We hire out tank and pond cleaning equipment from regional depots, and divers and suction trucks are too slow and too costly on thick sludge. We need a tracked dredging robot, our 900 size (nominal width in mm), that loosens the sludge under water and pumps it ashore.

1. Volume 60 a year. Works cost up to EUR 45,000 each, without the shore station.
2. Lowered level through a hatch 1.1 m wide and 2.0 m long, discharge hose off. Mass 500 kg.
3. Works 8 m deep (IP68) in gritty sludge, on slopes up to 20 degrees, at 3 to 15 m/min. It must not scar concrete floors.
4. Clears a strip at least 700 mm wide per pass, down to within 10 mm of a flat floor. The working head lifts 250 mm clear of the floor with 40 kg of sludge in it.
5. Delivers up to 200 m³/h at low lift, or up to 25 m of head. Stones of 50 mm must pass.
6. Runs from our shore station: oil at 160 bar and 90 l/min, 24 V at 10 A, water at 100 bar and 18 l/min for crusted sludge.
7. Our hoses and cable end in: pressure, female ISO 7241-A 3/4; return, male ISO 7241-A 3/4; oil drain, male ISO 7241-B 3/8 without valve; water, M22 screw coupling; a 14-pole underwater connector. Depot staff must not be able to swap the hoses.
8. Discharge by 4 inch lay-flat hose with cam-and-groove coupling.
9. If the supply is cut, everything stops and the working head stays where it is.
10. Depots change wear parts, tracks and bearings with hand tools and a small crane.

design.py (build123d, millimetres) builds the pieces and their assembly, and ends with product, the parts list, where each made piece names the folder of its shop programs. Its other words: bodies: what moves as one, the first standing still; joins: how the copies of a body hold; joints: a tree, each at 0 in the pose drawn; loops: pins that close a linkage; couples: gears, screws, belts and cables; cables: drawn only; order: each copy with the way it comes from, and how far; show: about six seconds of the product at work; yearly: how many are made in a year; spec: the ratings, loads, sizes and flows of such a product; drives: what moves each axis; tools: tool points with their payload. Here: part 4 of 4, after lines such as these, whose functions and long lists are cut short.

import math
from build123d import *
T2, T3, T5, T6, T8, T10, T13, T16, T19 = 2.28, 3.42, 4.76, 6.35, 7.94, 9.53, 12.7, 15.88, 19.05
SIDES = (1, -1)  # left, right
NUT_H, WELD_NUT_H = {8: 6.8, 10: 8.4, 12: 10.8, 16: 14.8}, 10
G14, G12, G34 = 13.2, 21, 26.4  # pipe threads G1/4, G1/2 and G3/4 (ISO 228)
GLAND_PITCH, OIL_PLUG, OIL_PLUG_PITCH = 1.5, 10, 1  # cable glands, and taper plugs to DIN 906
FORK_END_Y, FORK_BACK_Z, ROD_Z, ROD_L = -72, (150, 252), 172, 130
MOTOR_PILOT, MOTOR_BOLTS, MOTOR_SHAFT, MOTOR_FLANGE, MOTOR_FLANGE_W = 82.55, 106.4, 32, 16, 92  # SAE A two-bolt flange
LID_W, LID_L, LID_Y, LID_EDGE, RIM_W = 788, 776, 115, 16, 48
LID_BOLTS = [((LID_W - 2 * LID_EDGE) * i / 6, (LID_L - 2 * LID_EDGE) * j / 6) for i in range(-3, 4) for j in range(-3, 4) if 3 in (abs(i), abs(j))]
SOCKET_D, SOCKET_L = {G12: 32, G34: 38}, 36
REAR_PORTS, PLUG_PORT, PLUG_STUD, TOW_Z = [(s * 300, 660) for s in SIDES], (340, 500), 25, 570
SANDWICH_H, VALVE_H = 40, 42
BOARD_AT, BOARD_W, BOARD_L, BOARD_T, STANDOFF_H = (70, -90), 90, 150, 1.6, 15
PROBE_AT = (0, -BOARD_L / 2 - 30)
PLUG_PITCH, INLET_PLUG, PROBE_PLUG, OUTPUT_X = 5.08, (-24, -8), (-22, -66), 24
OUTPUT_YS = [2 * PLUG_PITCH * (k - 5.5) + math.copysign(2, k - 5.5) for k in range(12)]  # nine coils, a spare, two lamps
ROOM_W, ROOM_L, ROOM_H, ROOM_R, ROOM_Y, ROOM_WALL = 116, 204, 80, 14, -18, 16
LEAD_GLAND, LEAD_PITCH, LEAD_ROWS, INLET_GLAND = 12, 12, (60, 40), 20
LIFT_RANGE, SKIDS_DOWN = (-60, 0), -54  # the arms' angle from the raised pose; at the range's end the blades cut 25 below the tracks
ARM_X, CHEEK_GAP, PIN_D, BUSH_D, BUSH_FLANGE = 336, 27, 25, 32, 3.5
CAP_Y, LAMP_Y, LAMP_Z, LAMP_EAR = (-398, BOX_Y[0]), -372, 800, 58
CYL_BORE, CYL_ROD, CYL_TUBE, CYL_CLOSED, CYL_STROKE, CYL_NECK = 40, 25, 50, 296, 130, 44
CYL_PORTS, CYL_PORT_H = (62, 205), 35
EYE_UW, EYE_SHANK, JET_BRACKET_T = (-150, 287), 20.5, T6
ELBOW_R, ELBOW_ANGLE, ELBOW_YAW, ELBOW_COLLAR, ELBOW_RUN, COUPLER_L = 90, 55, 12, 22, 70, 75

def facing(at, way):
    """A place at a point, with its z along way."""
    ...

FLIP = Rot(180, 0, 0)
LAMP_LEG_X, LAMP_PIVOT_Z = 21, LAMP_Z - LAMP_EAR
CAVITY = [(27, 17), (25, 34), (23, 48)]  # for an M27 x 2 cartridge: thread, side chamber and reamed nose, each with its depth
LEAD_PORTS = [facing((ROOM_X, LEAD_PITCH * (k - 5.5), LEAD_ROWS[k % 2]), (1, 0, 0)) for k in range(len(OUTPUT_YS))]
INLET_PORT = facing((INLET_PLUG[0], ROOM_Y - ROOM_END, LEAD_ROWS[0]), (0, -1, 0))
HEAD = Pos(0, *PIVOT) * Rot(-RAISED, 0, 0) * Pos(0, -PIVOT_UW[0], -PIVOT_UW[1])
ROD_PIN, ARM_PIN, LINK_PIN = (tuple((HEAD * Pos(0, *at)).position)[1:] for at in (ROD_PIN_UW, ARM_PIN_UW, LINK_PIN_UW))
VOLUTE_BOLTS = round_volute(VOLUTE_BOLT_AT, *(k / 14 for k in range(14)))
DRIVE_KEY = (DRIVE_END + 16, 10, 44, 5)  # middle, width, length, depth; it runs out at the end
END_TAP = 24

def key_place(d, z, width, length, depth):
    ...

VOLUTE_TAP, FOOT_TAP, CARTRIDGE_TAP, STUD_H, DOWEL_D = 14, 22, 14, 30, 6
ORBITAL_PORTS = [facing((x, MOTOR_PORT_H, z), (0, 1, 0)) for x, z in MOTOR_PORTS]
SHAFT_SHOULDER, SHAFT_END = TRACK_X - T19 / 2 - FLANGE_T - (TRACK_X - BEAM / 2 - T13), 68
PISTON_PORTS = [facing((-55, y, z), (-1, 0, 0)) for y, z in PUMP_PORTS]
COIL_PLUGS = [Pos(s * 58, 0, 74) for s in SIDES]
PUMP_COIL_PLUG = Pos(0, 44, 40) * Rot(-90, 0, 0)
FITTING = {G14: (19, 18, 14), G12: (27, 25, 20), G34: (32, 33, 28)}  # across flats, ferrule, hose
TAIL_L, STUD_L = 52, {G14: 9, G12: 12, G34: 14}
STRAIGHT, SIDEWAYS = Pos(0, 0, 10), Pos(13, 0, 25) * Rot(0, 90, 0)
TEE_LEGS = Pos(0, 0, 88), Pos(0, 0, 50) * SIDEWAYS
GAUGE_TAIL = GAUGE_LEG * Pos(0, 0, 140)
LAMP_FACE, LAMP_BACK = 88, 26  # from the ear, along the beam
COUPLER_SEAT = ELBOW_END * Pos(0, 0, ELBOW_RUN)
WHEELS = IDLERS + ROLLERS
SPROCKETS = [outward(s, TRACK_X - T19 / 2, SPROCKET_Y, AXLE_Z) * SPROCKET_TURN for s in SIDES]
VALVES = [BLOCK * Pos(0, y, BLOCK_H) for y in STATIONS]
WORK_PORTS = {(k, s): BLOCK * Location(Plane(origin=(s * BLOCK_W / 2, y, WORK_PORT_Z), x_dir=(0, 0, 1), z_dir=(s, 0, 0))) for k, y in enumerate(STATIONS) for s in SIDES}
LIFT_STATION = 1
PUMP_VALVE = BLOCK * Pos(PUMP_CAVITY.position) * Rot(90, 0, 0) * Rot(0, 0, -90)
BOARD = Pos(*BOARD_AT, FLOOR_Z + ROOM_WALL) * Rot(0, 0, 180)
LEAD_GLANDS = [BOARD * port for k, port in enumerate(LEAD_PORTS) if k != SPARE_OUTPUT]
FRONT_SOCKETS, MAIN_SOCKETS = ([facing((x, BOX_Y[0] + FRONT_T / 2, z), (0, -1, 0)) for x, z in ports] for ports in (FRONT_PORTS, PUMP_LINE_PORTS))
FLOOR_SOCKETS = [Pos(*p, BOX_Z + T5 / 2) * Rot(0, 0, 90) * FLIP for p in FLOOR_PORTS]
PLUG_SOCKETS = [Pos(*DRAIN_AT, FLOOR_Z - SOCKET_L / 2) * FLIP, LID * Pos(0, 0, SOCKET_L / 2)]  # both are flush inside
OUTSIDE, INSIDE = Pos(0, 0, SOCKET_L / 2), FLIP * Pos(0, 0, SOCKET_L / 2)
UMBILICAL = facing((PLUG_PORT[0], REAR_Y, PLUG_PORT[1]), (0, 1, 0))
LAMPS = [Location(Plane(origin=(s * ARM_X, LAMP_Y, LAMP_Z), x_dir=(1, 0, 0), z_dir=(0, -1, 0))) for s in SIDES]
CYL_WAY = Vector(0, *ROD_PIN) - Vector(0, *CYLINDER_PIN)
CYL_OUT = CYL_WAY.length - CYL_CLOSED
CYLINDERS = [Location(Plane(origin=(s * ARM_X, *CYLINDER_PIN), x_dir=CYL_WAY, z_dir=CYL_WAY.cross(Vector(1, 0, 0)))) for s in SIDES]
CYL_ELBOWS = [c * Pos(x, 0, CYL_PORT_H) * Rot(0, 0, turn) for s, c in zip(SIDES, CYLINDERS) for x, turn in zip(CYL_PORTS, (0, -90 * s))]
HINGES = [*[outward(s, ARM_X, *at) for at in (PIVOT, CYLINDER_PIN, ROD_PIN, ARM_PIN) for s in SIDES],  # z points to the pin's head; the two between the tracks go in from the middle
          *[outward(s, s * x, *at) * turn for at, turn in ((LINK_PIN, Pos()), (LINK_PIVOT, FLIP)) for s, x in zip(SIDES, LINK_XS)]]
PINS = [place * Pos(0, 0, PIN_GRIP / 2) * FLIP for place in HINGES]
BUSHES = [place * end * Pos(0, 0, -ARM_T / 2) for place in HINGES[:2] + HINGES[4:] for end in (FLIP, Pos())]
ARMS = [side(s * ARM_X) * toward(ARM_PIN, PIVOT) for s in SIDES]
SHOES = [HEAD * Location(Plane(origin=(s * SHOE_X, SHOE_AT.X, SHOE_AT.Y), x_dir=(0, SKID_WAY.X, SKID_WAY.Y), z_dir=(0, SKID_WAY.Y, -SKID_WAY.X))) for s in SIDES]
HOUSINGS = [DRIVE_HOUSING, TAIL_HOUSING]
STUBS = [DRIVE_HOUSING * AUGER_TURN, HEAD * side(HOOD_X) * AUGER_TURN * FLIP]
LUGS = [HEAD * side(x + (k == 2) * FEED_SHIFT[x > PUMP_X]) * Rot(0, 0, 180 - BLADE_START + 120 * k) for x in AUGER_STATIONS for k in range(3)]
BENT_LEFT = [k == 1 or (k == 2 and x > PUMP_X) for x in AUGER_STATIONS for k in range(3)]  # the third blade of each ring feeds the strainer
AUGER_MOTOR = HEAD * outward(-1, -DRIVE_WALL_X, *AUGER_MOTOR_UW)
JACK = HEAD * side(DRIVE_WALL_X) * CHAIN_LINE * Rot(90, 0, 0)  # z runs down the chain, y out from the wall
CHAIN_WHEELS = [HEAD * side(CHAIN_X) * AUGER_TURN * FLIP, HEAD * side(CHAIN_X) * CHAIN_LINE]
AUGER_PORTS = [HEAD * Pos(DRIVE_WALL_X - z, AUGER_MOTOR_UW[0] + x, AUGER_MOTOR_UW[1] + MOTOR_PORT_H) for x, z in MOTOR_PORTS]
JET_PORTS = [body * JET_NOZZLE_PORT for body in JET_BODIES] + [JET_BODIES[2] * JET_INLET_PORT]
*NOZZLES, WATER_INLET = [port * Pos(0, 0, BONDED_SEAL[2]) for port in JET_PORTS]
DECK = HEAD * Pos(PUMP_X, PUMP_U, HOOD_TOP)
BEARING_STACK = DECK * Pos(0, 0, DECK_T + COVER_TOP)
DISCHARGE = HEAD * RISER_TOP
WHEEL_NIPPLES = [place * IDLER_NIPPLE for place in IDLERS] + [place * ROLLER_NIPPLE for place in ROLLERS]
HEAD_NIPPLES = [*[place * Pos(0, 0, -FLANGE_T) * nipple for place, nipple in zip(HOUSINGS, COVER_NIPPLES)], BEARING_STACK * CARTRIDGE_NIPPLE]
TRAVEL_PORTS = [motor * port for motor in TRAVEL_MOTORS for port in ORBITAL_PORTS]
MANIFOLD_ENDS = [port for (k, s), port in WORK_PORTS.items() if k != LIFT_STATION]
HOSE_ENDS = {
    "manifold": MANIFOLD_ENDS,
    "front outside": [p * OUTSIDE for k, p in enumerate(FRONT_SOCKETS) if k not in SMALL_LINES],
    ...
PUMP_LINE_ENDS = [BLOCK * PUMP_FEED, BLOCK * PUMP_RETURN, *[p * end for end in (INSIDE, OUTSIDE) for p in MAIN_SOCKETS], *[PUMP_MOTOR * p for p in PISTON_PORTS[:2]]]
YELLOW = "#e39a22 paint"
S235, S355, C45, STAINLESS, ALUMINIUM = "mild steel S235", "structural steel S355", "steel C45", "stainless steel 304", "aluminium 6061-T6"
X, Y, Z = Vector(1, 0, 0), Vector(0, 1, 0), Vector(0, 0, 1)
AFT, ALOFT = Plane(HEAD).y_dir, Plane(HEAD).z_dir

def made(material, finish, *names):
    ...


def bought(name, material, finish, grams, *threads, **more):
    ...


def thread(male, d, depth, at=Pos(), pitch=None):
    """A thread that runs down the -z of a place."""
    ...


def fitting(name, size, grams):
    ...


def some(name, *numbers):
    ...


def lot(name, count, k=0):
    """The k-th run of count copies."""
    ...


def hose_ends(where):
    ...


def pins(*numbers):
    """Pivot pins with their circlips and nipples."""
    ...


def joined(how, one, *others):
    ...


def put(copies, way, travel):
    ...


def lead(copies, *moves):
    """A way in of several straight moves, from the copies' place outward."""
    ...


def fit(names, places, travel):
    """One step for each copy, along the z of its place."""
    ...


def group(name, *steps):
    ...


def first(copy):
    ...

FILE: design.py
TRAVEL_MOTOR = "orbital hydraulic motor 250 cm3, 500 N m, SAE A flange, 32 keyed shaft on tapered rollers, 175 bar"
AUGER_DRIVE = "orbital hydraulic motor 200 cm3, 400 N m, SAE A flange, 32 keyed shaft, 175 bar"
PUMP_DRIVE = "axial piston hydraulic motor 45 cm3 with run-down check valve, 3000 rpm, SAE B flange, splined shaft 13T 16/32, 250 bar"
CYLINDER = "hydraulic cylinder 40/25 x 130, eye and fork for 25 mm pins, 180 bar, with a counterbalance valve built on at its rod side, independent of back pressure, pilot ratio 3:1, set to 180 bar"
LAMP = "underwater LED lamp 24 V 9 W, IP68"
DRIVE_BEARING, AUGER_BEARING = "spherical roller bearing 22208, 40 x 80 x 23", "self-aligning ball bearing 1208, 40 x 80 x 18"
TAPER, FACE_SEAL = "taper roller bearing 32008, 40 x 68 x 19", "mechanical seal 35, silicon carbide faces, with seat 50 x 9"
PLATED = "steel, zinc-nickel plated"
MOTOR_THREADS = [thread(False, G12, 14, port) for port in ORBITAL_PORTS]
SHAFT_THREAD = thread(False, 10, END_TAP, Pos(0, 0, SHAFT_END))

PIECES = {
    **made(S235, YELLOW, "Box rim", "Lifting lug", "Umbilical lug", "Motor guard", "Cheek cap",
           "Roller bracket", "Frame gusset", "End liner", "End band", "Case nose", "Case crown", "Case back",
           "Cover post", "Case cover", "Suction cheek", "Suction floor", "Strainer", "Jet bracket"),
    **made(S355, YELLOW, "Box tub", "Box front", "Box rear", "Lid", "Lid rib", "Chassis side", "Front cross plate", "Cross plate", "Cross tie", "Rear cross plate",
           "Lift cheek", "Lift arm", "Clevis cheek", "Clevis back", "Hood ear", "Chassis lug", "Link plate", "Torque tube", "Tube cap", "Link lug",
           "Hood shell", "End plate", "Drive wall", "Nut plate", "Jack lug", "Pump deck",
           "Track beam", "Outrigger", "Frame pad", "Motor plate", "Motor brace", "Tension lug", "Fork cheek", "Fork back", "Fork guide", "Auger tube", "Tail socket", "Blade lug"),
    **made(C45, YELLOW, "Bearing housing", "Blind cover", "Open cover", "Drive stub"),
    **made("wear steel 450 HB", YELLOW, "Left blade", "Right blade"),
    **made(C45, "#7d7355 paint", "Idler hub", "Idler disc", "Sprocket hub", "Track sprocket"),
    **made(C45, "#6f6d68 paint", "Roller"),
    **made(S235, "#74787c paint", "Jet pipe", "Jet cap", "Jet collar"),
    **made(S355, "#9a8a4a paint", "Lamp bracket"),
    **made(C45, "zinc steel", "Pivot pin", "Axle", "Bearing spacer"),
    **made(C45, "nickel", "Manifold"),
    **made(C45, "#55595e paint", "Cartridge"),
    **made(ALUMINIUM, "aluminium", "Motor adapter", "Junction box", "Junction lid"),
    **made("stainless steel 316", "stainless steel", "End washer", "Seal plate"),
    **made("stainless steel 420", "stainless steel", "Axle collar", "Seal sleeve", "Tail stub", "Pump shaft"),  # collars and sleeves are hardened; the shafts' bar is sold quenched and tempered, 500 MPa
    **made(STAINLESS, "stainless steel", "Pump cover", "Riser foot", "Riser"),
    **made("phosphor bronze", "bronze", "Pivot bush"),
    **made("rubber NBR", "black rubber", "Lid gasket", "Volute gasket"),
    **made("ductile iron", "#55595e paint", "Volute"),
    **made("alloy steel 42CrMo4", "#55595e paint", "Impeller"),
    **made("wear steel 450 HB", "#55595e paint", "Wear plate"),
    **made("FR4", "green", "Junction board"),
    **{name: {"bought": size} for size, names in {  # screws in tapped holes, and plain nuts, are set with thread-locking compound
        "ISO4017 M6x16": ["Junction box bolt"], "ISO4017 M8x16": ["Lamp bolt", "Cover bolt"], "ISO4017 M8x20": ["Wear plate screw"], "ISO4017 M8x25": ["Volute bolt"],
        "ISO4017 M10x16": ["Earthing bolt"], "ISO4017 M10x25": ["End bolt", "Manifold bolt"], "ISO4017 M10x30": ["Lid bolt", "Idler bolt", "Sprocket bolt", "Blade bolt"], "ISO4017 M10x55": ["Jack screw"],
        "ISO4017 M12x20": ["Pad bolt"], "ISO4017 M12x30": ["Axle bolt"], "ISO4017 M12x35": ["Pump motor bolt"], "ISO4017 M12x45": ["Housing bolt"],
        "ISO4032 M10": ["Jack nut"], "ISO4032 M12": ["Eye nut"], "ISO4032 M16": ["Tension nut"], "ROD M16x130": ["Tension rod"],
        "ISO7040 M8": ["Shoe nut"], "ISO7040 M10": ["Lid nut", "Blade nut", "Cartridge nut"], "ISO7089 M10": ["Cartridge washer"], "ISO2338 6x20": ["Cover dowel"],
        "ISO4762 M4x8": ["Board screw"], "ISO4762 M5x16": ["Junction lid screw"], "ISO4762 M5x90": ["Valve screw"], "ISO4762 M6x12": ["Bracket screw"], "ISO4762 M6x20": ["Adapter screw"],
        "ISO4762 M10x25": ["Foot screw"], "ISO4762 M12x30": ["Motor screw"], "ISO4762 M12x35": ["Auger motor screw"], "ISO4762 M12x100": ["Tail screw"], "ISO4026 M8x20": ["Set screw"],
        "ORING 17x1.5": ["Axle O-ring"], "ORING 25x1.5": ["Spigot O-ring"], "ORING 37x1.5": ["Sleeve O-ring"], "ORING 77x1.5": ["Cover O-ring", "Seal plate O-ring"],
        "ORING 92x2.5": ["Cartridge O-ring"], "ORING 100x2.5": ["Pump O-ring"],
        "BEARING 6204": ["Wheel bearing inner", "Wheel bearing outer"]}.items() for name in names},
    "Rubber track": bought("rubber track belt 150 x 72 x 32 with steel cores and cords", "rubber", "#1d1f23 rubber", 12900),
    "Travel motor": bought(TRAVEL_MOTOR, "cast iron", "dark grey paint", 10600, *MOTOR_THREADS),
    "Travel motor shaft": bought(TRAVEL_MOTOR, "steel", "steel", 1000, SHAFT_THREAD),
    "Auger motor": bought(AUGER_DRIVE, "cast iron", "#6d7780 paint", 7000, *MOTOR_THREADS),
    "Auger motor shaft": bought(AUGER_DRIVE, "steel", "steel", 1000, SHAFT_THREAD),
    "Pump motor": bought(PUMP_DRIVE, "cast iron", "light grey paint", 11000, *[thread(False, G34, 16, port) for port in PISTON_PORTS[:2]], thread(False, G12, 14, PISTON_PORTS[2])),
    "Pump motor shaft": bought(PUMP_DRIVE, "steel", "steel", 600),
    "Skid shoe": bought("skid shoe 190 x 32 x 8, polyethylene PE-UHMW, drilled and countersunk", "polyethylene", "black plastic", 42),
    "Shoe screw": bought("countersunk socket screw M8 x 25, polyamide", "polyamide", "black plastic", 1.8, thread(True, 8, 20, Pos(0, 0, -5))),
    "Cylinder barrel": bought(CYLINDER, "steel", "#a52c40 paint", 2600, *[thread(False, G14, 12, Pos(x, 0, CYL_PORT_H)) for x in CYL_PORTS]),
    "Cylinder rod": bought(CYLINDER, "steel, hard chromed", "chrome", 1500),
    "Wheel seal": bought("rotary shaft seal 28 x 47 x 7, pressure type for 5 bar, stainless spring, nbr", "rubber", "black rubber", 15),  # every lip seal has its spring toward the water
    "Auger seal": bought("rotary shaft seal 45 x 62 x 8, pressure type for 5 bar, stainless spring, nbr", "rubber", "black rubber", 24),
    "Pump lip seal": bought("rotary shaft seal 40 x 62 x 7, pressure type for 5 bar, fkm", "rubber", "black rubber", 26),
    "Junction O-ring": bought("O-ring 200 x 2.5, nbr", "rubber", "black rubber", 4),
    "Manifold O-ring": bought("O-ring 95 x 2.5, nbr", "rubber", "black rubber", 2),
    "Plug seal": bought("sealing ring DIN 7603 A 27 x 32 x 2, soft copper", "copper", "copper", 4.1),
    "Bolt seal": bought("bonded seal M6, 6.7 x 11 x 1, nitrile, 400 bar", "stainless steel", "stainless steel", 0.4),
    "Box plug": bought("screw plug DIN908 G3/4, stainless, hexagon socket 12", "stainless steel", "stainless steel", 80, thread(True, G34, 16)),
    "Bonded seal": bought("bonded seal G 1/4, 13.74 x 20.57 x 2.03, nitrile, 400 bar", "stainless steel", "stainless steel", 2),
    "Oil plug": bought("taper screw plug DIN906 M10x1, stainless, hexagon socket 5", "stainless steel", "stainless steel", 3.9, thread(True, OIL_PLUG, 8, pitch=OIL_PLUG_PITCH)),
    "Pivot shim": bought("shim rings DIN 988 25 x 35, stainless, a pack of 3.5", "stainless steel", "stainless steel", 13),
    "Tail shim": bought("shim rings DIN 988 28 x 40, stainless, a pack of 6", "stainless steel", "stainless steel", 30),
    "Impeller shim": bought("shim ring DIN 988 28 x 40 x 1, stainless", "stainless steel", "stainless steel", 5),
    "Seal seat": bought(FACE_SEAL, "silicon carbide", "dark grey", 30),
    "Seal head": bought(FACE_SEAL, "stainless steel", "stainless steel", 110),
    "Drive bearing inner": bought(DRIVE_BEARING, "bearing steel 100Cr6", "ground steel", 200),
    "Drive bearing outer": bought(DRIVE_BEARING, "bearing steel 100Cr6", "ground steel", 330),
    "Auger bearing inner": bought(AUGER_BEARING, "bearing steel 100Cr6", "ground steel", 140),
    "Auger bearing outer": bought(AUGER_BEARING, "bearing steel 100Cr6", "ground steel", 280),
    "Taper bearing cup": bought(TAPER, "bearing steel 100Cr6", "ground steel", 89),
    "Taper bearing cone": bought(TAPER, "bearing steel 100Cr6", "ground steel", 181),
    "Pin circlip": bought("shaft circlip DIN 471 25 x 1.2, groove 23.9 x 1.3", "spring steel", "zinc steel", 2, flexible=True),
    "Stub circlip": bought("shaft circlip DIN 471 40 x 1.75, groove 37.5 x 1.85", "spring steel", "blackened spring steel", 6, flexible=True),
    "Lock washer": bought("wedge-lock washer pair DIN 25201 M10, 10.7 x 16.6 x 2, stainless", "stainless steel", "stainless steel", 2),
    **dict.fromkeys(("Axle washer", "Housing washer"), bought("spring lock washer M12, DIN 127 B, 12.2 x 21.1 x 2.5", PLATED, "zinc steel", 4)),
    "Cartridge stud": bought("threaded weld stud M10 x 30, stainless 304", STAINLESS, "stainless steel", 16, thread(True, 10, STUD_H - 6)),
    "Grease nipple": bought("grease nipple M6, DIN 71412 A, straight", "zinc steel", "zinc steel", 3.1, thread(True, 6, 5.5)),
    "Angled nipple": bought("grease nipple M6, DIN 71412 C, 90 degrees", "zinc steel", "zinc steel", 8, thread(True, 6, 5.5)),
    "Weld nut": bought("hexagon weld nut DIN 929 M12, plain steel", S235, YELLOW, 14, thread(False, 12, WELD_NUT_H, FLIP)),
    "Lashing eye": bought("eye bolt DIN580 M12, 340 kg, steel C15E, zinc-plated", "forged steel C15E", "zinc steel", 163, thread(True, 12, EYE_SHANK)),
    "Stub key": bought("parallel key DIN6885 B 10 x 8 x 32, steel C45", C45, "bright steel", 20),
    "Pump key": bought("parallel key DIN6885 A 8 x 7 x 25, steel C45", C45, "bright steel", 10),
    "Chain wheel": bought("sprocket 16B-1, 13 teeth, bore 32, keyway 10, steel C45, zinc-plated", C45, "zinc steel", 1600, thread(False, 8, 23, facing((0, 39, 23), (0, 1, 0)))),
    "Roller chain": bought("roller chain 16B-1, simplex, 42 pitches, hardened steel, greased and sealed by O-rings, plated, breaks at 60 kN", PLATED, "grey steel", 2900),
    "Solenoid valve": bought("submersible 4/3 proportional solenoid valve NG6 (ISO 4401-03), spring-centred, two IP68 coils 24 V 29 W with moulded leads, spool to suit 4 to 25 l/min, 315 bar", PLATED, "#27477a paint", 1950),
    "Relief valve": bought("cross-port relief sandwich valve NG6, set to 140 bar", PLATED, "zinc steel", 1200),
    "Pump valve": bought("pressure-compensated proportional flow regulator, cartridge M27 x 2, shut without current, IP68 coil 24 V 29 W with moulded lead, 0 to 84 l/min, 250 bar", PLATED, "zinc steel", 750,
                         thread(True, CAVITY[0][0], CAVITY[0][1] - 3, pitch=2)),
    "Holding valve": bought("single counterbalance sandwich valve NG6 for the lift cylinders' bore side, independent of back pressure, pilot ratio 3:1, set to 180 bar", PLATED, "zinc steel", 1100),  # it keeps the head from being pushed up; the cylinders' own valves meter it down against its weight
    "Counterbalance valve": bought("dual counterbalance sandwich valve NG6", PLATED, "zinc steel", 1300),
    "Hose end": fitting("crimped hose end DN12 with swivel adaptor G1/2", G12, 170),
    "Main hose end": fitting("crimped hose end DN19 with swivel adaptor G3/4", G34, 280),
    "Reducing hose end": fitting("crimped hose end DN6 with swivel adaptor G1/2", G12, 120),
    "Hose elbow": fitting("crimped hose end DN12 with swivel elbow G1/2", G12, 270),
    "Hose tee": fitting("two crimped hose ends DN12 on a swivel run tee G1/2", G12, 480),
    "Cylinder elbow": fitting("crimped hose end DN6 with swivel elbow G1/4", G14, 150),
    "Test-point elbow": fitting("crimped hose end DN12 on a long swivel elbow G1/2 with two test-point tees", G12, 700),
    "Water hose end": fitting("crimped hose end DN6 with swivel adaptor G1/4", G14, 80),
    "Quick nipple": fitting("screw-coupling nipple M22 for high-pressure water, G1/2", G12, 110),  # no two of the four couplings fit the same hose (ISO 4413)
    "Drain coupler": fitting("quick coupler ISO 7241-B 3/8, female, without a valve, G1/2", G12, 190),
    "Main nipple": fitting("quick coupling nipple ISO 7241-A 3/4, male, on a long adaptor G3/4", G34, 290),
    "Return coupler": fitting("quick coupler ISO 7241-A 3/4, female, on a long adaptor G3/4", G34, 620),
    "Jet nozzle": bought("flat-jet nozzle G1/4, 1 mm, 6 l/min at 100 bar", "stainless steel", "chrome", 60, thread(True, G14, 11)),
    "Wall socket": bought("weld-in socket G1/2 x 36, steel S235", S235, YELLOW, 130, thread(False, G12, SOCKET_L, FLIP)),
    "Main socket": bought("weld-in socket G3/4 x 36, steel S235", S235, YELLOW, 170, thread(False, G34, SOCKET_L, FLIP)),
    "Cable gland": bought("brass cable gland M16 x 1.5, IP68", "brass", "nickel", 30, thread(True, 16, 8, pitch=GLAND_PITCH)),
    "Lead gland": bought("brass cable gland M12 x 1.5, cable 3 to 6.5 mm, IP68, with O-ring", "brass", "nickel", 15, thread(True, LEAD_GLAND, 6, pitch=GLAND_PITCH)),
    "Inlet gland": bought("brass cable gland M20 x 1.5, cable 7 to 13 mm, IP68, with O-ring", "brass", "nickel", 47, thread(True, INLET_GLAND, 7, pitch=GLAND_PITCH)),
    "Test plug": bought("brass blanking plug M12 x 1.5, IP68, with O-ring", "brass", "nickel", 14, thread(True, LEAD_GLAND, 6, pitch=GLAND_PITCH)),  # out for the vacuum test before a dive
    "Umbilical connector": bought("underwater bulkhead connector, 14 poles 24 V 10 A, M25 x 1.5, keyed, with a moulded lead", "stainless steel", "stainless steel", 190, thread(True, 25, PLUG_STUD, pitch=GLAND_PITCH)),
    "Leak probe": bought("leak probe with two electrodes, 24 V, stud M8", "acetal", "black plastic", 15, thread(True, 8, 8)),
    "Standoff": bought("male-female hexagon standoff M4 x 15 + 8, 7 across flats, brass", "brass", "brass", 5.4, thread(True, 4, 6.95, Pos(0, 0, -1.05)), thread(False, 4, 8, Pos(0, 0, STANDOFF_H))),

    "Lamp": bought(LAMP, "aluminium", "#d9dcdf paint", 950, thread(False, 8, 2 * (LAMP_LEG_X - T5), facing((LAMP_LEG_X - T5, -LAMP_EAR, 0), (1, 0, 0)))),
    "Lamp glass": bought(LAMP, "glass", "#2c3e4e plastic", 45),
    "Lamp lens": bought(LAMP, "acrylic", "#b9cad6 plastic", 3),
    "Discharge elbow": bought("weld-socket elbow 4 inch with cam-and-groove adaptor, stainless 304", STAINLESS, "stainless steel", 3600),
    "Cam coupler": bought("cam-and-groove coupler 4 inch, type C, with hose shank and two clamp arms", "aluminium", "aluminium", 1400),
    "Discharge hose": bought("lay-flat slurry hose 4 inch, ribbed jacket, 10 bar", "rubber", "#a3a19a plastic", 1200, flexible=True),
    "Hose clamp": bought("bolted hose clamp 107-115, stainless", "stainless steel", "stainless steel", 190),
}

HANDS = ("left", "right")
WHEEL_NAMES = [f"{hand} idler" for hand in HANDS] + [f"{hand} {end} roller" for hand in HANDS for end in ("front", "rear")]
WHEEL_RIMS = lot("Idler disc", 2) + lot("Roller", 4)
WHEEL_HUBS = lot("Idler hub", 2) + lot("Roller", 4)
WHEEL_SIDE = [0, 1, 0, 0, 1, 1]
PIN_NIPPLE_NAMES = lot("Grease nipple", 10) + lot("Angled nipple", 2)
PIN_FORKS = [lot(name, count, k) for name, count in (("Lift cheek", 2), ("Lift cheek", 2), ("Cylinder rod", 1), ("Clevis cheek", 2), ("Link plate", 2), ("Link plate", 2)) for k in (0, 1)]
BUSHED_EYES = [copy for name in ("Lift arm", "Hood ear", "Hood ear", "Link lug", "Chassis lug") for copy in lot(name, 2)]

CROSS_PLATES = ["Front cross plate-1", "Cross plate-1", "Rear cross plate-1"]
HOOD = ["Hood shell-1", "End plate-1", "End liner-1", "End band-1", "Drive wall-1", "Case nose-1", "Case crown-1", "Case back-1", *lot("Cover post", 5), *lot("Hood ear", 2), *lot("Link lug", 2),
        *lot("Suction cheek", 2), "Suction floor-1", "Strainer-1", "Pump deck-1", "Jack lug-1", *lot("Jet bracket", 2), *lot("Jet pipe", 2), *lot("Jet cap", 2), "Jet collar-1"]
BODIES = {
    "frame": ["Box tub-1"],
    **{name: [WHEEL_HUBS[k], *lot("Wheel bearing outer", 2, k), *lot("Wheel seal", 2, k), f"Grease nipple-{k + 11}", *([WHEEL_RIMS[k], *lot("Idler bolt", 6, k)] if k < 2 else [])] for k, name in enumerate(WHEEL_NAMES)},
    **{f"{hand} sprocket": [f"{name}-{k + 1}" for name in ("Track sprocket", "Sprocket hub", "Travel motor shaft", "End washer", "Lock washer", "End bolt")] + lot("Sprocket bolt", 6, k) for k, hand in enumerate(HANDS)},
    **{f"{hand} barrel": [f"Cylinder barrel-{k + 1}", *lot("Cylinder elbow", 2, k)] for k, hand in enumerate(HANDS)},
    **{f"{hand} rod": [f"Cylinder rod-{k + 1}", *pins(k + 5)] for k, hand in enumerate(HANDS)},
    **{f"{hand} arm": [f"Lift arm-{k + 1}", f"Clevis back-{k + 1}", *lot("Clevis cheek", 2, k), *lot("Pivot bush", 2, k), *lot("Pivot shim", 2, k + 2), *pins(k + 7)] for k, hand in enumerate(HANDS)},
    "link frame": ["Torque tube-1", *lot("Tube cap", 2), *lot("Link plate", 4), *lot("Pivot shim", 8, 1), *pins(9, 10, 11, 12)],
    "head": [*HOOD, *some("Pivot bush", *range(5, 17)), *lot("Skid shoe", 2), *lot("Shoe screw", 6), *lot("Shoe nut", 6), "Case cover-1", *lot("Cover bolt", 5), *lot("Jet nozzle", 3), *lot("Bonded seal", 4), "Water hose end-1", *lot("Bearing housing", 2), "Drive bearing outer-1", "Auger bearing outer-1",
             *lot("Auger seal", 5), "Open cover-1", "Blind cover-1", *lot("Cover O-ring", 2), *lot("Housing washer", 8), *lot("Housing bolt", 8), *lot("Weld nut", 8), *some("Grease nipple", 17, 18, 19), "Lashing eye-1", "Eye nut-1", "Roller chain-1",
             "Auger motor-1", *lot("Auger motor screw", 2), "Nut plate-1", "Jack screw-1", "Jack nut-1", "Test-point elbow-1", "Hose elbow-5",
             "Volute-1", *lot("Foot screw", 4), *lot("Cover dowel", 2), "Wear plate-1", *lot("Wear plate screw", 4), "Volute gasket-1", "Pump cover-1", *lot("Volute bolt", len(VOLUTE_BOLTS)), "Riser foot-1", "Riser-1",
             "Cartridge-1", *lot("Cartridge stud", 4), *lot("Cartridge washer", 4), *lot("Cartridge nut", 4), *lot("Oil plug", 3), "Seal plate-1", *lot("Seal plate O-ring", 2), "Cartridge O-ring-1", "Pump O-ring-1",
             *lot("Taper bearing cup", 2), "Pump lip seal-1", "Seal seat-1", "Bearing spacer-1",
             "Motor adapter-1", *lot("Adapter screw", 8), "Pump motor-1", *lot("Pump motor bolt", 2), *hose_ends("pump"), *lot("Main hose end", 2, 3),
             "Discharge elbow-1", "Cam coupler-1", "Discharge hose-1", "Hose clamp-1"],
    "auger": ["Auger tube-1", *lot("Blade lug", 12), *lot("Left blade", 6), *lot("Right blade", 6), *lot("Blade bolt", 24), *lot("Blade nut", 24), "Drive stub-1", "Tail socket-1", "Tail shim-1", "Tail stub-1", "Spigot O-ring-1", "Tail screw-1",
              "Drive bearing inner-1", "Auger bearing inner-1", "Stub circlip-1", *lot("Sleeve O-ring", 3), *lot("Seal sleeve", 3), "Stub key-1", "Chain wheel-1", "Set screw-1", "End washer-3", "Lock washer-3", "End bolt-3"],
    "auger motor": ["Auger motor shaft-1", "Chain wheel-2", "Set screw-2"],
    "impeller": ["Impeller-1", "Pump shaft-1", *lot("Taper bearing cone", 2), "Seal head-1", "Pump key-1", "Impeller shim-1", "End washer-4", "Lock washer-4", "End bolt-4", "Pump motor shaft-1"],
}

JOINS = [  # welds are MAG fillets; stainless is TIG welded
    *joined("weld", "Box tub-1", "Box front-1", "Box rear-1", "Box rim-1", *lot("Lifting lug", 4), *lot("Chassis side", 2), *lot("Wall socket", 4, 2), "Main socket-3"),
    *joined("weld", "Lid-1", *lot("Lid rib", 2), "Main socket-4"),
    *joined("weld", "Box front-1", "Box rim-1", *lot("Lift cheek", 4), *lot("Wall socket", 8), *lot("Main socket", 2)),
    *joined("weld", "Box rear-1", "Box rim-1", *some("Wall socket", 13, 14), "Umbilical lug-1"),
    ["Rear cross plate-1", "Motor guard-1", "weld"],
    *[join for plate in CROSS_PLATES for join in joined("weld", plate, "Box tub-1", *lot("Chassis side", 2))],
    *joined("weld", "Cross tie-1", *lot("Chassis side", 2)), *joined("weld", "Front cross plate-1", *lot("Chassis lug", 2)), *joined("weld", "Torque tube-1", *lot("Tube cap", 2), *lot("Link plate", 4)),
    *[join for k, eye in enumerate(BUSHED_EYES) for join in joined("press", eye, *lot("Pivot bush", 2, k))],
    *[join for n, fork in enumerate(PIN_FORKS, 1) for join in joined("press", f"Pivot pin-{n}", *fork)],
    *[join for k in (0, 1) for join in (
        *joined("weld", f"Cheek cap-{k + 1}", *lot("Lift cheek", 2, k)),
        *joined("weld", f"Track beam-{k + 1}", *lot("Roller bracket", 2, k), *lot("Outrigger", 2, k), *lot("Frame gusset", 4, k), f"Motor plate-{k + 1}", f"Tension lug-{k + 1}"),
        *joined("weld", f"Frame pad-{k + 1}", *lot("Outrigger", 2, k)), [f"Motor plate-{k + 1}", f"Motor brace-{k + 1}", "weld"],
        *joined("weld", f"Fork back-{k + 1}", *lot("Fork cheek", 2, k), f"Fork guide-{k + 1}"),
        *joined("weld", f"Jet pipe-{k + 1}", "Jet collar-1", f"Jet cap-{k + 1}", f"Jet bracket-{k + 1}"),
        *joined("weld", f"Suction cheek-{k + 1}", "Hood shell-1", "Suction floor-1", "Strainer-1", "Pump deck-1"),
        *joined("weld", f"Link lug-{k + 1}", f"Suction cheek-{k + 1}", "Pump deck-1"),
        *joined("weld", f"Clevis back-{k + 1}", f"Lift arm-{k + 1}", *lot("Clevis cheek", 2, k)),
        *joined("press", f"Bearing housing-{k + 1}", *lot("Auger seal", 2, k)))],
    *[join for k in range(4) for join in joined("weld", f"Roller bracket-{k + 1}", *lot("Frame gusset", 2, k))],
    *[join for k, hub in enumerate(WHEEL_HUBS) for join in joined("press", hub, *lot("Wheel bearing outer", 2, k), *lot("Wheel seal", 2, k))],
    *joined("weld", "Hood shell-1", "End plate-1", "End liner-1", "Drive wall-1", *lot("Hood ear", 2), *lot("Jet bracket", 2), "Pump deck-1"),
    *joined("weld", "End band-1", "End plate-1", "End liner-1"),
    *joined("weld", "Drive wall-1", "Case nose-1", "Case crown-1", "Case back-1", *lot("Cover post", 5), *lot("Weld nut", 4), "Jack lug-1"),
    *joined("weld", "Case crown-1", "Case nose-1", "Case back-1"), ["Case nose-1", "Case back-1", "weld"],  # butt welds close the bands to one ring, which stiffens the tower
    *joined("weld", "Suction floor-1", "Hood shell-1", "Pump deck-1"),  # from outside and full length: they shut the suction box and back the hood below its opening
    *joined("weld", "End plate-1", *lot("Weld nut", 4, 1)),
    *joined("weld", "Auger tube-1", *lot("Blade lug", 12), "Drive stub-1", "Tail socket-1"),
    *joined("weld", "Riser-1", "Riser foot-1", "Discharge elbow-1"), *joined("weld", "Pump cover-1", "Riser foot-1", *lot("Cartridge stud", 4)),
    ["Open cover-1", "Auger seal-5", "press"], ["Drive stub-1", "Drive bearing inner-1", "press"], *joined("press", "Tail stub-1", "Seal sleeve-3", "Auger bearing inner-1"),
    *joined("press", "Pump shaft-1", *lot("Taper bearing cone", 2)), ["Cartridge-1", "Pump lip seal-1", "press"], *joined("press", "Volute-1", *lot("Cover dowel", 2)),
    ["Seal plate-1", "Seal seat-1", "press"], ["Pump shaft-1", "Seal head-1", "press"],  # these grip by a rubber cup and a bellows, and the spring holds each on its shoulder
    *[[clip, pin, "snap"] for pin, clip in zip(lot("Pivot pin", len(PINS)), lot("Pin circlip", len(PINS)))], ["Stub circlip-1", "Tail stub-1", "snap"],
    ["Cam coupler-1", "Discharge elbow-1", "clamp"],  # locked by its cams, not by friction
    ["Hose clamp-1", "Discharge hose-1", "clamp"], ["Discharge hose-1", "Cam coupler-1", "clamp"],
]


def hinge(name, on, place, **more):
    return {"name": name, "type": "hinge", "on": on, "moves": name, "at": place.position, "axis": X, **more}


JOINTS = [
    *[hinge(f"{hand} sprocket", "frame", place) for hand, place in zip(HANDS, SPROCKETS)],
    *[hinge(name, "frame", place) for name, place in zip(WHEEL_NAMES, WHEELS)],
    {**hinge("left arm", "frame", HINGES[0], range=LIFT_RANGE, axis=-X), "name": "lift"},
    hinge("right arm", "frame", HINGES[1], range=[-61, 1], axis=-X),
    hinge("head", "left arm", HINGES[6], range=[-43, 1]),
    hinge("link frame", "frame", HINGES[10], range=[-1, 71]),
    *[hinge(f"{hand} barrel", "frame", place, range=[-1, 50]) for hand, place in zip(HANDS, CYLINDERS)],
    *[{"name": f"{hand} rod", "type": "slide", "on": f"{hand} barrel", "moves": f"{hand} rod", "at": [s * ARM_X, *ROD_PIN], "axis": CYL_WAY.normalized(), "range": [-CYL_OUT, CYL_STROKE - CYL_OUT]} for hand, s in zip(HANDS, SIDES)],
    hinge("auger", "head", HEAD, axis=-X),
    hinge("auger motor", "head", AUGER_MOTOR, axis=-X),
    {**hinge("impeller", "head", BEARING_STACK), "axis": ALOFT},
]


def wheel_steps(k):
    """Bearings, seals and collars into one roller or idler."""
    out = Plane(WHEELS[k]).z_dir
    steps = [first(WHEEL_HUBS[k]), *([put(WHEEL_RIMS[k], -out, 70), put(lot("Idler bolt", 6, k), -out, 60)] if k < 2 else []), put(f"Axle-{k + 1}", out, 140)]
    for n, way in ((2 * k + 1, out), (2 * k + 2, -out)):
        steps += [put([f"Wheel bearing inner-{n}", f"Wheel bearing outer-{n}"], way, 40), put(f"Wheel seal-{n}", way, 25), put(f"Axle O-ring-{n}", way, 15), put(f"Axle collar-{n}", way, 25)]
    return group(WHEEL_NAMES[k], *steps, *fit([f"Grease nipple-{k + 11}"], [WHEEL_NIPPLES[k]], 10))


def axle_steps(k):
    """The washer and bolt at each end of one axle."""
    out = Plane(WHEELS[k]).z_dir
    return [put(f"{name}-{n}", way, 40) for n, way in ((2 * k + 1, out), (2 * k + 2, -out)) for name in ("Axle washer", "Axle bolt")]


def arm_steps(k):
    """One lift arm is welded, reamed and bushed, and goes between its cheeks."""
    n, along = k + 1, Plane(ARMS[k]).x_dir
    return [group(f"{HANDS[k]} arm", first(f"Clevis back-{n}"), put(f"Lift arm-{n}", along, 20), put(lot("Clevis cheek", 2, k), -along, 20), *bush_steps(k, k + 1)), put(f"@{HANDS[k]} arm", -Y, 120)]


def bush_steps(start, end):
    """Two bushes into each of a run of the bushed eyes."""
    return fit(lot("Pivot bush", len(BUSHES)), [place * FLIP for place in BUSHES], 14)[2 * start:2 * end]


def track_steps(k):
    hand, out, n = HANDS[k], X * SIDES[k], k + 1
    rollers = (2 + 2 * k, 3 + 2 * k)
    return [
        *[wheel_steps(w) for w in (k, *rollers)],
        group(f"{hand} fork", first(f"Fork back-{n}"), put(f"Fork guide-{n}", Y, 30), put(f"Fork cheek-{2 * k + 1}", -out, 20), put(f"Fork cheek-{2 * k + 2}", out, 20),
              put(f"Tension rod-{n}", Y, 30), put(f"Tension nut-{3 * k + 1}", Y, ROD_L), put(f"Tension nut-{3 * k + 2}", Y, 90),
              put(f"@{hand} idler", -Y, 200), *axle_steps(k)),
        group(f"{hand} sprocket", first(f"Sprocket hub-{n}"), put(f"Track sprocket-{n}", out, 50), put(lot("Sprocket bolt", 6, k), out, 45)),
        group(f"{hand} track unit", first(f"Track beam-{n}"), put(lot("Roller bracket", 2, k), -Z, 30), put(lot("Frame gusset", 4, k), out, 40), put(f"Tension lug-{n}", -Z, 30),
              put(f"Motor plate-{n}", Z, 200), put(f"Motor brace-{n}", -out, 20), put(lot("Outrigger", 2, k), Z, 70), put(f"Frame pad-{n}", -out, 20),
              put(f"@{hand} sprocket", Y, 250), put([f"Travel motor-{n}", f"Travel motor shaft-{n}"], -out, 90), put(lot("Motor screw", 2, k), -out, 40),
              put(f"End washer-{n}", out, 50), put(f"Lock washer-{n}", out, 50), put(f"End bolt-{n}", out, 60),
              *[step for w in rollers for step in (put(f"@{WHEEL_NAMES[w]}", -Z, 120), *axle_steps(w))],
              put(f"@{hand} fork", -Y, 200), put(f"Tension nut-{3 * k + 3}", Y, 42), put(hose_ends("travel")[2 * k:2 * k + 2], Z, 20)),
        put(f"@{hand} track unit", out, 330), put(lot("Pad bolt", 4, k), -out, 40),
        {"put": [f"Rubber track-{n}"], "in_place": "wound"},  # the endless belt is levered on with the idler drawn back by 28
    ]


def blade_steps(k):
    out, left = Plane(LUGS[k]).x_dir, BENT_LEFT[k]
    blade = f"{'Left' if left else 'Right'} blade-{BENT_LEFT[:k + 1].count(left)}"
    return [put(blade, out, 150), lead(lot("Blade bolt", 2, k), -X * 31, out * 120), lead(lot("Blade nut", 2, k), X * 17, out * 120)]


def housing_steps(k):
    inward = Plane(HOUSINGS[k]).z_dir
    return [first(f"Bearing housing-{k + 1}"), put(f"Auger seal-{2 * k + 1}", inward, 25), put(f"Auger seal-{2 * k + 2}", inward, 20)]


AUGER_SWING = {"at": (HEAD * Pos(-315, 45, 40)).position, "axis": AFT.rotate(Axis.X, -30), "angle": 22}  # its stub goes through the drive wall first, and its tail is swung in from below and in front
HEAD_STEPS = [
    first("Hood shell-1"), put("End liner-1", X, 40), put("End band-1", X, 60),
    group("end plate", first("End plate-1"), put(lot("Weld nut", 4, 1), -X, 20)), put("@end plate", X, 20), put(lot("Hood ear", 2), ALOFT, 170),
    group("drive wall", first("Drive wall-1"), put(lot("Weld nut", 4), X, 20), put("Jack lug-1", X, 20), put(lot("Cover post", 5), -X, 20)), put("@drive wall", -X, 30), put("Case nose-1", -X, 20), put("Case crown-1", -X, 110), put("Case back-1", -X, 110),
    put(lot("Suction cheek", 2), AFT, 130), put("Suction floor-1", AFT, 200), put("Strainer-1", ALOFT, 170), put("Pump deck-1", ALOFT, 20), put(lot("Link lug", 2), AFT, 70),
    group("jet bar", first("Jet collar-1"), put("Jet pipe-1", X, 25), put("Jet pipe-2", -X, 25), put("Jet bracket-1", X, 60), put("Jet bracket-2", -X, 60), put("Jet cap-1", X, 25), put("Jet cap-2", -X, 25)),
    put("@jet bar", ALOFT, 320), lead("Lashing eye-1", -X * 25, ALOFT * 80), put("Eye nut-1", X, 20),
    *fit(lot("Bonded seal", 4), JET_PORTS, 5), *fit(lot("Jet nozzle", 3), NOZZLES, 14), *fit(["Water hose end-1"], [WATER_INLET], 15),
    *bush_steps(2, 8),
    group("auger", first("Auger tube-1"), put("Drive stub-1", -X, 50), put("Tail socket-1", X, 50), *fit(lot("Blade lug", 12), [p * Rot(0, 90, 0) for p in LUGS], 30),
          *[step for k in range(12) for step in blade_steps(k)], put("Sleeve O-ring-1", -X, 130), put("Seal sleeve-1", -X, 145)),
    {**lead("@auger", X * 140 - AFT * 55 - ALOFT * 60, -AFT * 350), "turn": AUGER_SWING},
    group("drive housing", *housing_steps(0)), put("@drive housing", -X, 150), put(["Drive bearing inner-1", "Drive bearing outer-1"], -X, 110), put("Sleeve O-ring-2", -X, 90), put("Seal sleeve-2", -X, 100),
    group("open cover", first("Open cover-1"), put("Auger seal-5", -X, 15), put("Cover O-ring-1", X, 15), *fit(["Grease nipple-17"], HEAD_NIPPLES, 10)), put("@open cover", -X, 110), put(lot("Housing washer", 4), -X, 90), put(lot("Housing bolt", 4), -X, 80),
    group("tail stub", first("Tail stub-1"), put("Sleeve O-ring-3", X, 45), put("Seal sleeve-3", X, 75)),
    group("tail cartridge", *housing_steps(1), put("@tail stub", -X, 130), put("Tail shim-1", -X, 40), put("Spigot O-ring-1", -X, 30), put(["Auger bearing inner-1", "Auger bearing outer-1"], X, 100), put("Stub circlip-1", X, 15)),
    put("@tail cartridge", X, 130), put("Tail screw-1", X, 140),
    group("blind cover", first("Blind cover-1"), put("Cover O-ring-2", -X, 15), *fit(["Grease nipple-18"], HEAD_NIPPLES[1:], 10)), put("@blind cover", X, 15), put(lot("Housing washer", 4, 1), X, 10), put(lot("Housing bolt", 4, 1), X, 50),
    put(["Auger motor-1", "Auger motor shaft-1"], X, 80), put("Nut plate-1", -X, 110), put(lot("Auger motor screw", 2), X, 40), put(["Test-point elbow-1", "Hose elbow-5"], ALOFT, 20),
    group("jack screw", first("Jack screw-1"), put("Jack nut-1", -Plane(JACK).z_dir, 45)), *fit(["@jack screw"], [JACK], 40),
    *fit(["Stub key-1"], [STUBS[0] * key_place(MOTOR_SHAFT, *DRIVE_KEY)], 10),
    *[step for n, place in enumerate(CHAIN_WHEELS, 1) for step in (group(f"chain wheel {n}", first(f"Chain wheel-{n}"), put(f"Set screw-{n}", Plane(place).y_dir, 25)), put(f"@chain wheel {n}", -X, 90))],
    put("End washer-3", -X, 30), put("Lock washer-3", -X, 30), put("End bolt-3", -X, 40), {"put": ["Roller chain-1"], "in_place": "wound"}, *fit(lot("Skid shoe", 2), SHOES, 30), put(lot("Shoe screw", 6), Plane(SHOES[0]).z_dir, 35), lead(lot("Shoe nut", 3), -Plane(SHOES[0]).z_dir * 25, -Plane(SHOES[0]).x_dir * 300), lead(lot("Shoe nut", 3, 1), -Plane(SHOES[1]).z_dir * 25, -X * 90),
    put("Case cover-1", -X, 20), put(lot("Cover bolt", 5), -X, 30),
    group("volute", first("Volute-1"), put("Wear plate-1", ALOFT, 90), put(lot("Wear plate screw", 4), -ALOFT, 25), put(lot("Cover dowel", 2), ALOFT, 15)),
    put("@volute", ALOFT, 30), lead("Foot screw-1", -ALOFT * 27, X * 100), put(lot("Foot screw", 4)[1:], -ALOFT, 30), put("Volute gasket-1", ALOFT, 20),
    group("pump shaft", first("Pump shaft-1"), put(["Taper bearing cone-1", "Taper bearing cup-1"], -ALOFT, 120), put(["Taper bearing cone-2", "Taper bearing cup-2"], ALOFT, 60)),
    group("seal plate", first("Seal plate-1"), put("Seal seat-1", -ALOFT, 60), put("Seal plate O-ring-1", -ALOFT, 10), put("Seal plate O-ring-2", ALOFT, 35)),
    group("cartridge", first("Cartridge-1"), put("Cartridge O-ring-1", ALOFT, 15), put("Pump lip seal-1", -ALOFT, 70), put("@pump shaft", ALOFT, 220), put("Bearing spacer-1", ALOFT, 30),
          put("Motor adapter-1", ALOFT, 30), put(lot("Adapter screw", 8), ALOFT, 40), put("@seal plate", -ALOFT, 75), put("Seal head-1", -ALOFT, 65), put([*lot("Oil plug", 3), "Grease nipple-19"], AFT, 15)),
    group("pump cover", first("Pump cover-1"), put("Riser foot-1", ALOFT, 20), put("Riser-1", ALOFT, 20), put("Discharge elbow-1", ALOFT, 30), put(lot("Cartridge stud", 4), ALOFT, 10),
          put("@cartridge", ALOFT, 40), *[lead(some(name, *pair), ALOFT * 22, way * 220) for name in ("Cartridge washer", "Cartridge nut") for pair, way in (((1, 4), X), ((2, 3), -X))],
          put("Impeller shim-1", -ALOFT, 35), lead("Pump key-1", X * 5, -ALOFT * 40), put("Impeller-1", -ALOFT, 50), put("End washer-4", -ALOFT, 60), put("Lock washer-4", -ALOFT, 60), put("End bolt-4", -ALOFT, 80)),
    put("@pump cover", ALOFT, 90), *[put(bolt, ALOFT, 30) for bolt in lot("Volute bolt", len(VOLUTE_BOLTS))], put("Pump O-ring-1", ALOFT, 15),
    put(["Pump motor-1", "Pump motor shaft-1"], ALOFT, 60), put(lot("Pump motor bolt", 2), ALOFT, 40), put(hose_ends("pump") + lot("Main hose end", 2, 3), -AFT, 20),
]
HOSE_WAY_OUT = Plane(DISCHARGE * COUPLER_SEAT).z_dir
LID_SIDES = [Y * (y / abs(y)) if abs(y) > LID_L / 2 - 2 * LID_EDGE else X * (x / abs(x)) for x, y in LID_BOLTS]
ORDER = [
    first("Box tub-1"), put(lot("Wall socket", 4, 2) + ["Main socket-3"], -Z, 40), put("Box front-1", -Y, 20), put("Box rear-1", Y, 20),
    put(lot("Wall socket", 8) + lot("Main socket", 2), -Y, 40), put(some("Wall socket", 13, 14) + ["Umbilical lug-1"], Y, 40), put(lot("Chassis side", 2), -Z, 20), put(CROSS_PLATES + ["Cross tie-1"], -Z, 320), put("Motor guard-1", -Z, 20),
    *[step for k, hand in enumerate(HANDS) for step in (  # each fork is welded and reamed by itself; forks, ears and lugs are then welded on with a mandrel through both sides
        group(f"{hand} lift fork", first(f"Cheek cap-{k + 1}"), put(lot("Lift cheek", 2, k), -Z, 20)), put(f"@{hand} lift fork", -Y, 20))],
    put(lot("Lifting lug", 2), X, 30), put(lot("Lifting lug", 2, 1), -X, 30), put("Box rim-1", Z, 20), put(lot("Chassis lug", 2), -Y, 20), *bush_steps(8, 10), put("Earthing bolt-1", -Y, 25),
    *track_steps(0), *track_steps(1), put(lot("Hose elbow", 4), -Z, 15),
    group("manifold", first("Manifold-1"), put(some("Oil plug", 4, 5, 6, 7), X, 12), put(some("Oil plug", 8, 9, 10, 11), -X, 12),
          put(["Pump valve-1", "Main hose end-2"], -Y, 55), put("Main hose end-1", Z, 20), *fit(hose_ends("manifold"), MANIFOLD_ENDS, 20), put("Hose tee-1", X, 20), put("Hose tee-2", -X, 20),
          put(["Relief valve-1", "Holding valve-1", *lot("Counterbalance valve", 2)], Z, 60), put(lot("Solenoid valve", 4), Z, 20), put(lot("Valve screw", 16), Z, 100)),
    lead("Manifold O-ring-1", -Y * 25, Z * 330), lead("@manifold", -Y * 25, Z * 330), put(lot("Manifold bolt", 3), Y, 40),
    lead(hose_ends("front inside") + lot("Main hose end", 2, 1), Y * 25, Z * 200), put(hose_ends("floor"), Z, 15), lead(hose_ends("rear"), -Y * 35, Z * 340),
    group("junction box", first("Junction box-1"), put(lot("Standoff", 4) + ["Leak probe-1"], Z, 90), put("Junction board-1", Z, 80), put(lot("Board screw", 4), Z, 80),
          put([*lot("Lead gland", len(LEAD_GLANDS)), "Test plug-1"], -X, 10), put("Inlet gland-1", Y, 10), put("Junction O-ring-1", Z, 10), put("Junction lid-1", Z, 10), put(lot("Junction lid screw", 10), Z, 20)),
    put("@junction box", Z, 340), put(lot("Bolt seal", 4), -Z, 20), put(lot("Junction box bolt", 4), -Z, 20),
    put(hose_ends("front outside") + lot("Reducing hose end", 5) + lot("Main hose end", 2, 2) + lot("Cable gland", 2), -Y, 16), put(["Quick nipple-1", "Drain coupler-1", "Main nipple-1", "Return coupler-1", "Umbilical connector-1"], Y, 40),
    put("Lid gasket-1", Z, 20), group("lid", first("Lid-1"), put(lot("Lid rib", 2), -Z, 20), put("Main socket-4", Z, 20)), put("@lid", Z, 60), put(lot("Lid bolt", 24), Z, 40),
    *fit(lot("Plug seal", 2), PLUG_SOCKETS, 10), *fit(lot("Box plug", 2), PLUG_SOCKETS, 25),
    *[lead([nut for nut, side_way in zip(lot("Lid nut", 24), LID_SIDES) if side_way == way], -Z * 19, *past_lugs, way * 90) for way, *past_lugs in ((X, Y * 35), (-X, Y * 35), (Y,), (-Y,))],
    *[step for k in (0, 1) for step in (group(f"{HANDS[k]} cylinder", {"put": [f"Cylinder barrel-{k + 1}", f"Cylinder rod-{k + 1}"]}, put(lot("Cylinder elbow", 2, k), Plane(CYLINDERS[k]).z_dir, 15)), put(f"@{HANDS[k]} cylinder", -Y, 110))],
    *arm_steps(0), *arm_steps(1),
    group("link frame", first("Torque tube-1"), put("Link plate-2", X, 60), put("Link plate-1", X, 20), put("Link plate-3", -X, 60), put("Link plate-4", -X, 20),
          put("Tube cap-1", X, 10), put("Tube cap-2", -X, 10)), put("@link frame", -Y, 200),
    group("head", *HEAD_STEPS), put("@head", CYL_WAY.normalized(), 200), put(lot("Pivot shim", 4), -Z, 60), lead(lot("Pivot shim", 4, 1), -AFT * 65, ALOFT * 200), put(lot("Pivot shim", 8, 1), -ALOFT, 60),
    *fit(lot("Pivot pin", len(PINS)), HINGES, 62), *fit(lot("Pin circlip", len(PINS)), PINS, 10), *fit(PIN_NIPPLE_NAMES, PINS, 8),
    put(lot("Lamp bracket", 2), Z, 20), put(lot("Bracket screw", 4), Z, 20),
    *[put([f"Lamp-{k + 1}", f"Lamp glass-{k + 1}", *lot("Lamp lens", 3, k)], Z, 40) for k in (0, 1)], put("Lamp bolt-1", X, 25), put("Lamp bolt-2", -X, 25),
    group("discharge hose", first("Cam coupler-1"), put("Hose clamp-1", HOSE_WAY_OUT, 50), put("Discharge hose-1", HOSE_WAY_OUT, 80)), put("@discharge hose", HOSE_WAY_OUT, 60),
]


def line(d, start, *way, finish="black rubber"):
    """A hose or cable from the z of one (body, place), past points, and into the z of each further place."""
    points = [p.position if isinstance(p, Location) else Vector(p) for _, p in (start, *way)]
    ways = [Plane(start[1]).z_dir, *[-Plane(p).z_dir if isinstance(p, Location) else ((c - b).normalized() + (b - a).normalized()).normalized()
                                     for (_, p), a, b, c in zip(way, points, points[1:], points[2:] + [None])]]
    return {"d": d, "finish": finish, "through": [[body, point, heading] for (body, _), point, heading in zip((start, *way), points, ways)]}


def tail(place, leg=STRAIGHT, body="frame"):
    return body, place * leg * Pos(0, 0, TAIL_L)


def via(*points, body="frame"):
    return [(body, p) for p in points]


def over(*points):
    return [("head", (HEAD * Pos(*p)).position) for p in points]


def to_output(k):
    """The end of a lead: down to its gland, through the junction box's wall, and into its plug."""
    port = BOARD * LEAD_PORTS[k]
    return via(port.position + (-62 - 8 * (k % 2), 12, 42), port * Pos(0, 0, 20), port * Pos(0, 0, 4 - ROOM_WALL), BOARD_TOP * Pos(OUTPUT_X, OUTPUT_YS[k]))


HOSE, SMALL_HOSE, MAIN_HOSE = (FITTING[size][2] for size in (G12, G14, G34))
IN_FRONT, IN_FLOOR, IN_REAR, PUMP_LINES = ([tail(p) for p in places] for places in (HOSE_ENDS["front inside"], HOSE_ENDS["floor"], HOSE_ENDS["rear"], PUMP_LINE_ENDS[:6]))
OUT_FRONT = [tail(p * OUTSIDE) for p in FRONT_SOCKETS]
BOARD_TOP = BOARD * Pos(0, 0, STANDOFF_H + BOARD_T)
COILS = [("frame", valve * Pos(0, 0, SANDWICH_H) * plug) for valve in VALVES for plug in COIL_PLUGS] + [("frame", PUMP_VALVE * PUMP_COIL_PLUG)]

# Oil: up to 90 l/min and 160 bar at the robot, from a pressure-compensated 30 kW station ashore, by the main nipple (pressure, at +x) and the return coupler into the manifold's galleries.
#   The flow regulator gives the pump's motor the oil that is set, whatever the impeller's load: 84 l/min for 1800 rpm at most. The cabinet keeps the sum of all flows under 90,
#   so the gallery stays at 160 bar even when the pump draws air; with the auger at 60 rpm (13 l/min) and the tracks at 8 m/min (5 l/min) the pump runs at 1500.
#   Its motor's case drains by a line of its own, whose coupler has no valve. Hoses are compact ones that bend to three diameters.
# Water: 100 bar, 18 l/min from shore, through the box to the jet bar.
# 24 V, 10 A from the shore cabinet, by the umbilical connector to J1 of the junction board. The cabinet has a fused PWM driver for each coil (1.2 A, five at once at most).
#   J2 and J3 lead on to the nine coils (auger, lift, left track and right track, a and b, and the pump) and, through fuse F1, to the two lamps (0.4 A each).
# The leak probe in the junction box goes to J4, and Q1 pulls the alarm line low. The stop buttons ashore cut the 24 V and the station's contactor: the pump's valve shuts,
#   all spools spring to centre, and the counterbalance and holding valves lock tracks and head. No axis has an encoder.
CABLES = [
    # oil and water in the box
    line(MAIN_HOSE, PUMP_LINES[0], *via((-55, 200, 705), (-220, 100, 700)), PUMP_LINES[2]),
    line(MAIN_HOSE, PUMP_LINES[1], *via((-45, 30, 470), (-145, -80, 535)), PUMP_LINES[3]),
    line(HOSE, tail(WORK_PORTS[0, 1]), *via((215, 215, 495)), IN_FRONT[2]),
    line(HOSE, tail(WORK_PORTS[0, -1]), *via((-235, 180, 510), (-190, 45, 570), (115, -20, 560)), IN_FRONT[3]),
    line(HOSE, tail(WORK_PORTS[LIFT_STATION, 1], TEE_LEGS[0]), *via((300, 255, 525), (255, 10, 635)), IN_FRONT[0]),
    line(HOSE, tail(WORK_PORTS[LIFT_STATION, 1], TEE_LEGS[1]), *via((85, 265, 650), (-155, 25, 685)), IN_FRONT[5]),
    line(HOSE, tail(WORK_PORTS[LIFT_STATION, -1], TEE_LEGS[0]), *via((-315, 230, 535), (-220, 0, 640)), IN_FRONT[6]),
    line(HOSE, tail(WORK_PORTS[LIFT_STATION, -1], TEE_LEGS[1]), *via((-100, 260, 660), (80, 20, 640)), IN_FRONT[1]),
    line(HOSE, tail(WORK_PORTS[2, 1]), *via((300, 420, 600), (330, 320, 690), (260, 210, 665)), IN_FLOOR[0]),
    line(HOSE, tail(WORK_PORTS[2, -1]), *via((-235, 330, 580), (-165, 265, 705), (30, 240, 645)), IN_FLOOR[1]),
    line(HOSE, tail(WORK_PORTS[3, -1]), *via((-290, 430, 595), (-320, 335, 660), (-255, 230, 640)), IN_FLOOR[2]),
    line(HOSE, tail(WORK_PORTS[3, 1]), *via((235, 410, 590), (170, 365, 720), (-85, 285, 635)), IN_FLOOR[3]),
    line(HOSE, IN_FRONT[4], *via((235, 115, 575)), IN_REAR[0]),
    line(HOSE, IN_FRONT[7], *via((-255, 270, 670)), IN_REAR[1]),
    # to the travel motors and the cylinders; the right cylinder's two hoses run in woven nylon sleeves, which are left out
    *[line(HOSE, tail(TRAVEL_PORTS[port]), *via(point), tail(FLOOR_SOCKETS[k] * OUTSIDE, SIDEWAYS))
      for k, (port, point) in enumerate(zip((0, 1, 3, 2), [(s * x, y, z) for s in SIDES for x, y, z in ((179, 416, 360), (164, 452, 367))]))],
    *[line(SMALL_HOSE, tail(CYL_ELBOWS[2 * k], SIDEWAYS, f"{HANDS[k]} barrel"), *via((s * 270, -605, 695), (s * 180, -545, 660)), OUT_FRONT[5 * k]) for k, s in enumerate(SIDES)],
    *[line(SMALL_HOSE, tail(CYL_ELBOWS[2 * k + 1], SIDEWAYS, f"{HANDS[k]} barrel"), *via((s * 190, -550, 620)), OUT_FRONT[5 * k + 1]) for k, s in enumerate(SIDES)],
    # to the head, each long enough for the whole lift; the pump motor's three lie in nested loops over the volute
    line(HOSE, tail(AUGER_PORTS[0], GAUGE_TAIL, "head"), *over((60, -82, 500), (222, 0, 463), (296, 95, 455)), *via((305, -510, 740), body="left barrel"), OUT_FRONT[2]),
    line(HOSE, tail(AUGER_PORTS[1], SIDEWAYS, "head"), *over((-22, -48, 452), (110, -22, 415), (215, 90, 400)), *via((230, -480, 655), body="left barrel"), OUT_FRONT[3]),
    line(MAIN_HOSE, tail(PUMP_LINE_ENDS[6], body="head"), *over((-77, 98, 549), (-126, 76, 467)), *via((-192, -566, 718)), PUMP_LINES[4]),
    line(MAIN_HOSE, tail(PUMP_LINE_ENDS[7], body="head"), *over((-21, 93, 547), (-71, 62, 443)), *via((-135, -583, 673)), PUMP_LINES[5]),
    line(HOSE, tail(HOSE_ENDS["pump"][0], body="head"), *over((-47, 118, 504), (-84, 111, 436)), *via((-128, -531, 693)), OUT_FRONT[7]),
    line(SMALL_HOSE, tail(WATER_INLET, body="head"), *over((75, 30, 300), (215, 155, 310)), *via((175, -455, 510)), OUT_FRONT[4]),
    # coils, lamps, umbilical and leak probe
    *[line(6, coil, *via(*way), *to_output(k)) for k, (coil, way) in enumerate(zip(COILS, (
        [(45, 225, 670), (-30, 110, 620)], [(-60, 220, 665), (-70, 90, 610)], [(45, 270, 675), (-25, 130, 640)],
        [(-62, 270, 670), (-78, 100, 620)], [(45, 320, 678), (-20, 130, 650)], [(-64, 320, 672), (-86, 100, 630)],
        [(45, 370, 680), (-15, 130, 660)], [(-66, 370, 674), (-94, 100, 640)], [(115, 130, 510), (40, 70, 590), (-40, -30, 600)])))],
    *[line(6, ("frame", lamp * Pos(0, 0, -LAMP_BACK) * FLIP), *via((s * 330, -315, 785), (s * 320, -300, 725), (s * 322, -270, 710), (s * 322, -236, 710), (s * 315, -190, 710), *way), *to_output(k))
      for k, s, lamp, way in zip((10, 11), SIDES, LAMPS, ([(250, -110, 700), (-20, -115, 610)], [(-270, -110, 700), (-110, -125, 600)]))],
    line(12, *via(UMBILICAL * Pos(0, 0, -PLUG_STUD) * FLIP, (300, 230, 480), (190, 150, 490), BOARD * INLET_PORT * Pos(0, 0, 25), BOARD * INLET_PORT * Pos(0, 0, -ROOM_WALL - 40), BOARD_TOP * Pos(*INLET_PLUG))),
    line(4, *via(BOARD * Pos(*PROBE_AT, 36), (BOARD * Pos(-4, -80, 62)).position, BOARD_TOP * Pos(*PROBE_PLUG))),
]

product = {
    "name": "Tracked sludge dredging robot",
    "yearly": 60,
    "pieces": PIECES,
    "bodies": BODIES,
    "joins": JOINS,
    "joints": JOINTS,
    "loops": [
        *[{"between": [f"{hand} rod", "head"], "at": [s * ARM_X, *ROD_PIN], "axis": X} for hand, s in zip(HANDS, SIDES)],
        {"between": ["right arm", "head"], "at": HINGES[7].position, "axis": X},
        {"between": ["link frame", "head"], "at": HINGES[8].position, "axis": X},
    ],
    "couples": [
        *[{"follows": name, "drive": f"{HANDS[k]} sprocket", "between": [rim, f"Track sprocket-{k + 1}"], "belt": f"Rubber track-{k + 1}"} for name, rim, k in zip(WHEEL_NAMES, WHEEL_RIMS, WHEEL_SIDE)],
        {"follows": "auger motor", "drive": "auger", "between": ["Chain wheel-2", "Chain wheel-1"], "belt": "Roller chain-1"},
    ],
    "drives": [  # "brake": the counterbalance and holding valves lock the oil in; there is no friction brake
        *[{"joint": f"{hand} sprocket", "by": [f"Travel motor-{k + 1}", f"Travel motor shaft-{k + 1}"], "rated": 300, "peak": 500, "speed": 104, "brake": True} for k, hand in enumerate(HANDS)],
        {"joint": "lift", "by": ["Cylinder barrel-1", "Cylinder rod-1"], "rated": 1500, "peak": 2000, "speed": 8, "brake": True},
        {"joint": "auger", "by": ["Auger motor-1", "Auger motor shaft-1"], "rated": 250, "peak": 400, "speed": 720},
        {"joint": "impeller", "by": ["Pump motor-1", "Pump motor shaft-1"], "rated": 100, "peak": 105, "speed": 10800},
    ],
    "tools": [{"on": "Auger tube-1", "at": HEAD.position, "payload_kg": 40}],  # the hood full of sludge, estimated
    "cables": CABLES,
    "order": ORDER,
    "show": [
        {"move": {"lift": SKIDS_DOWN}, "seconds": 2},
        {"light": True, "move": {"left sprocket": 180, "right sprocket": 180, "auger": 1080, "impeller": 3600}, "seconds": 2.5, "steady": True},
        {"move": {"lift": 0, "left sprocket": 270, "right sprocket": 90, "auger": 1440, "impeller": 5400}, "seconds": 2},
    ],
    "spec": {
        "grams": 500000, "volts": 24, "ip": 68,
        "mates": [["Manifold-1", "G3/4"], ["Wall socket-13", "G1/2"]],
        "loads": [
            {"joint": "auger", "newton_metres": 400}, {"joint": "impeller", "newton_metres": 105}, *[{"joint": f"{hand} sprocket", "newton_metres": 500} for hand in HANDS],
            {"in": "Manifold-1", "bar": 160}, {"in": "Volute-1", "bar": 3}, {"in": "Jet pipe-1", "bar": 100},
        ],
        "flows": [{"of": "water", "bar": 2.5, "in": (DECK * Pos(0, 0, -20)).position, "out": (DISCHARGE * COUPLER_SEAT * Pos(0, 0, COUPLER_L)).position, "bore": 38}],
    },
}
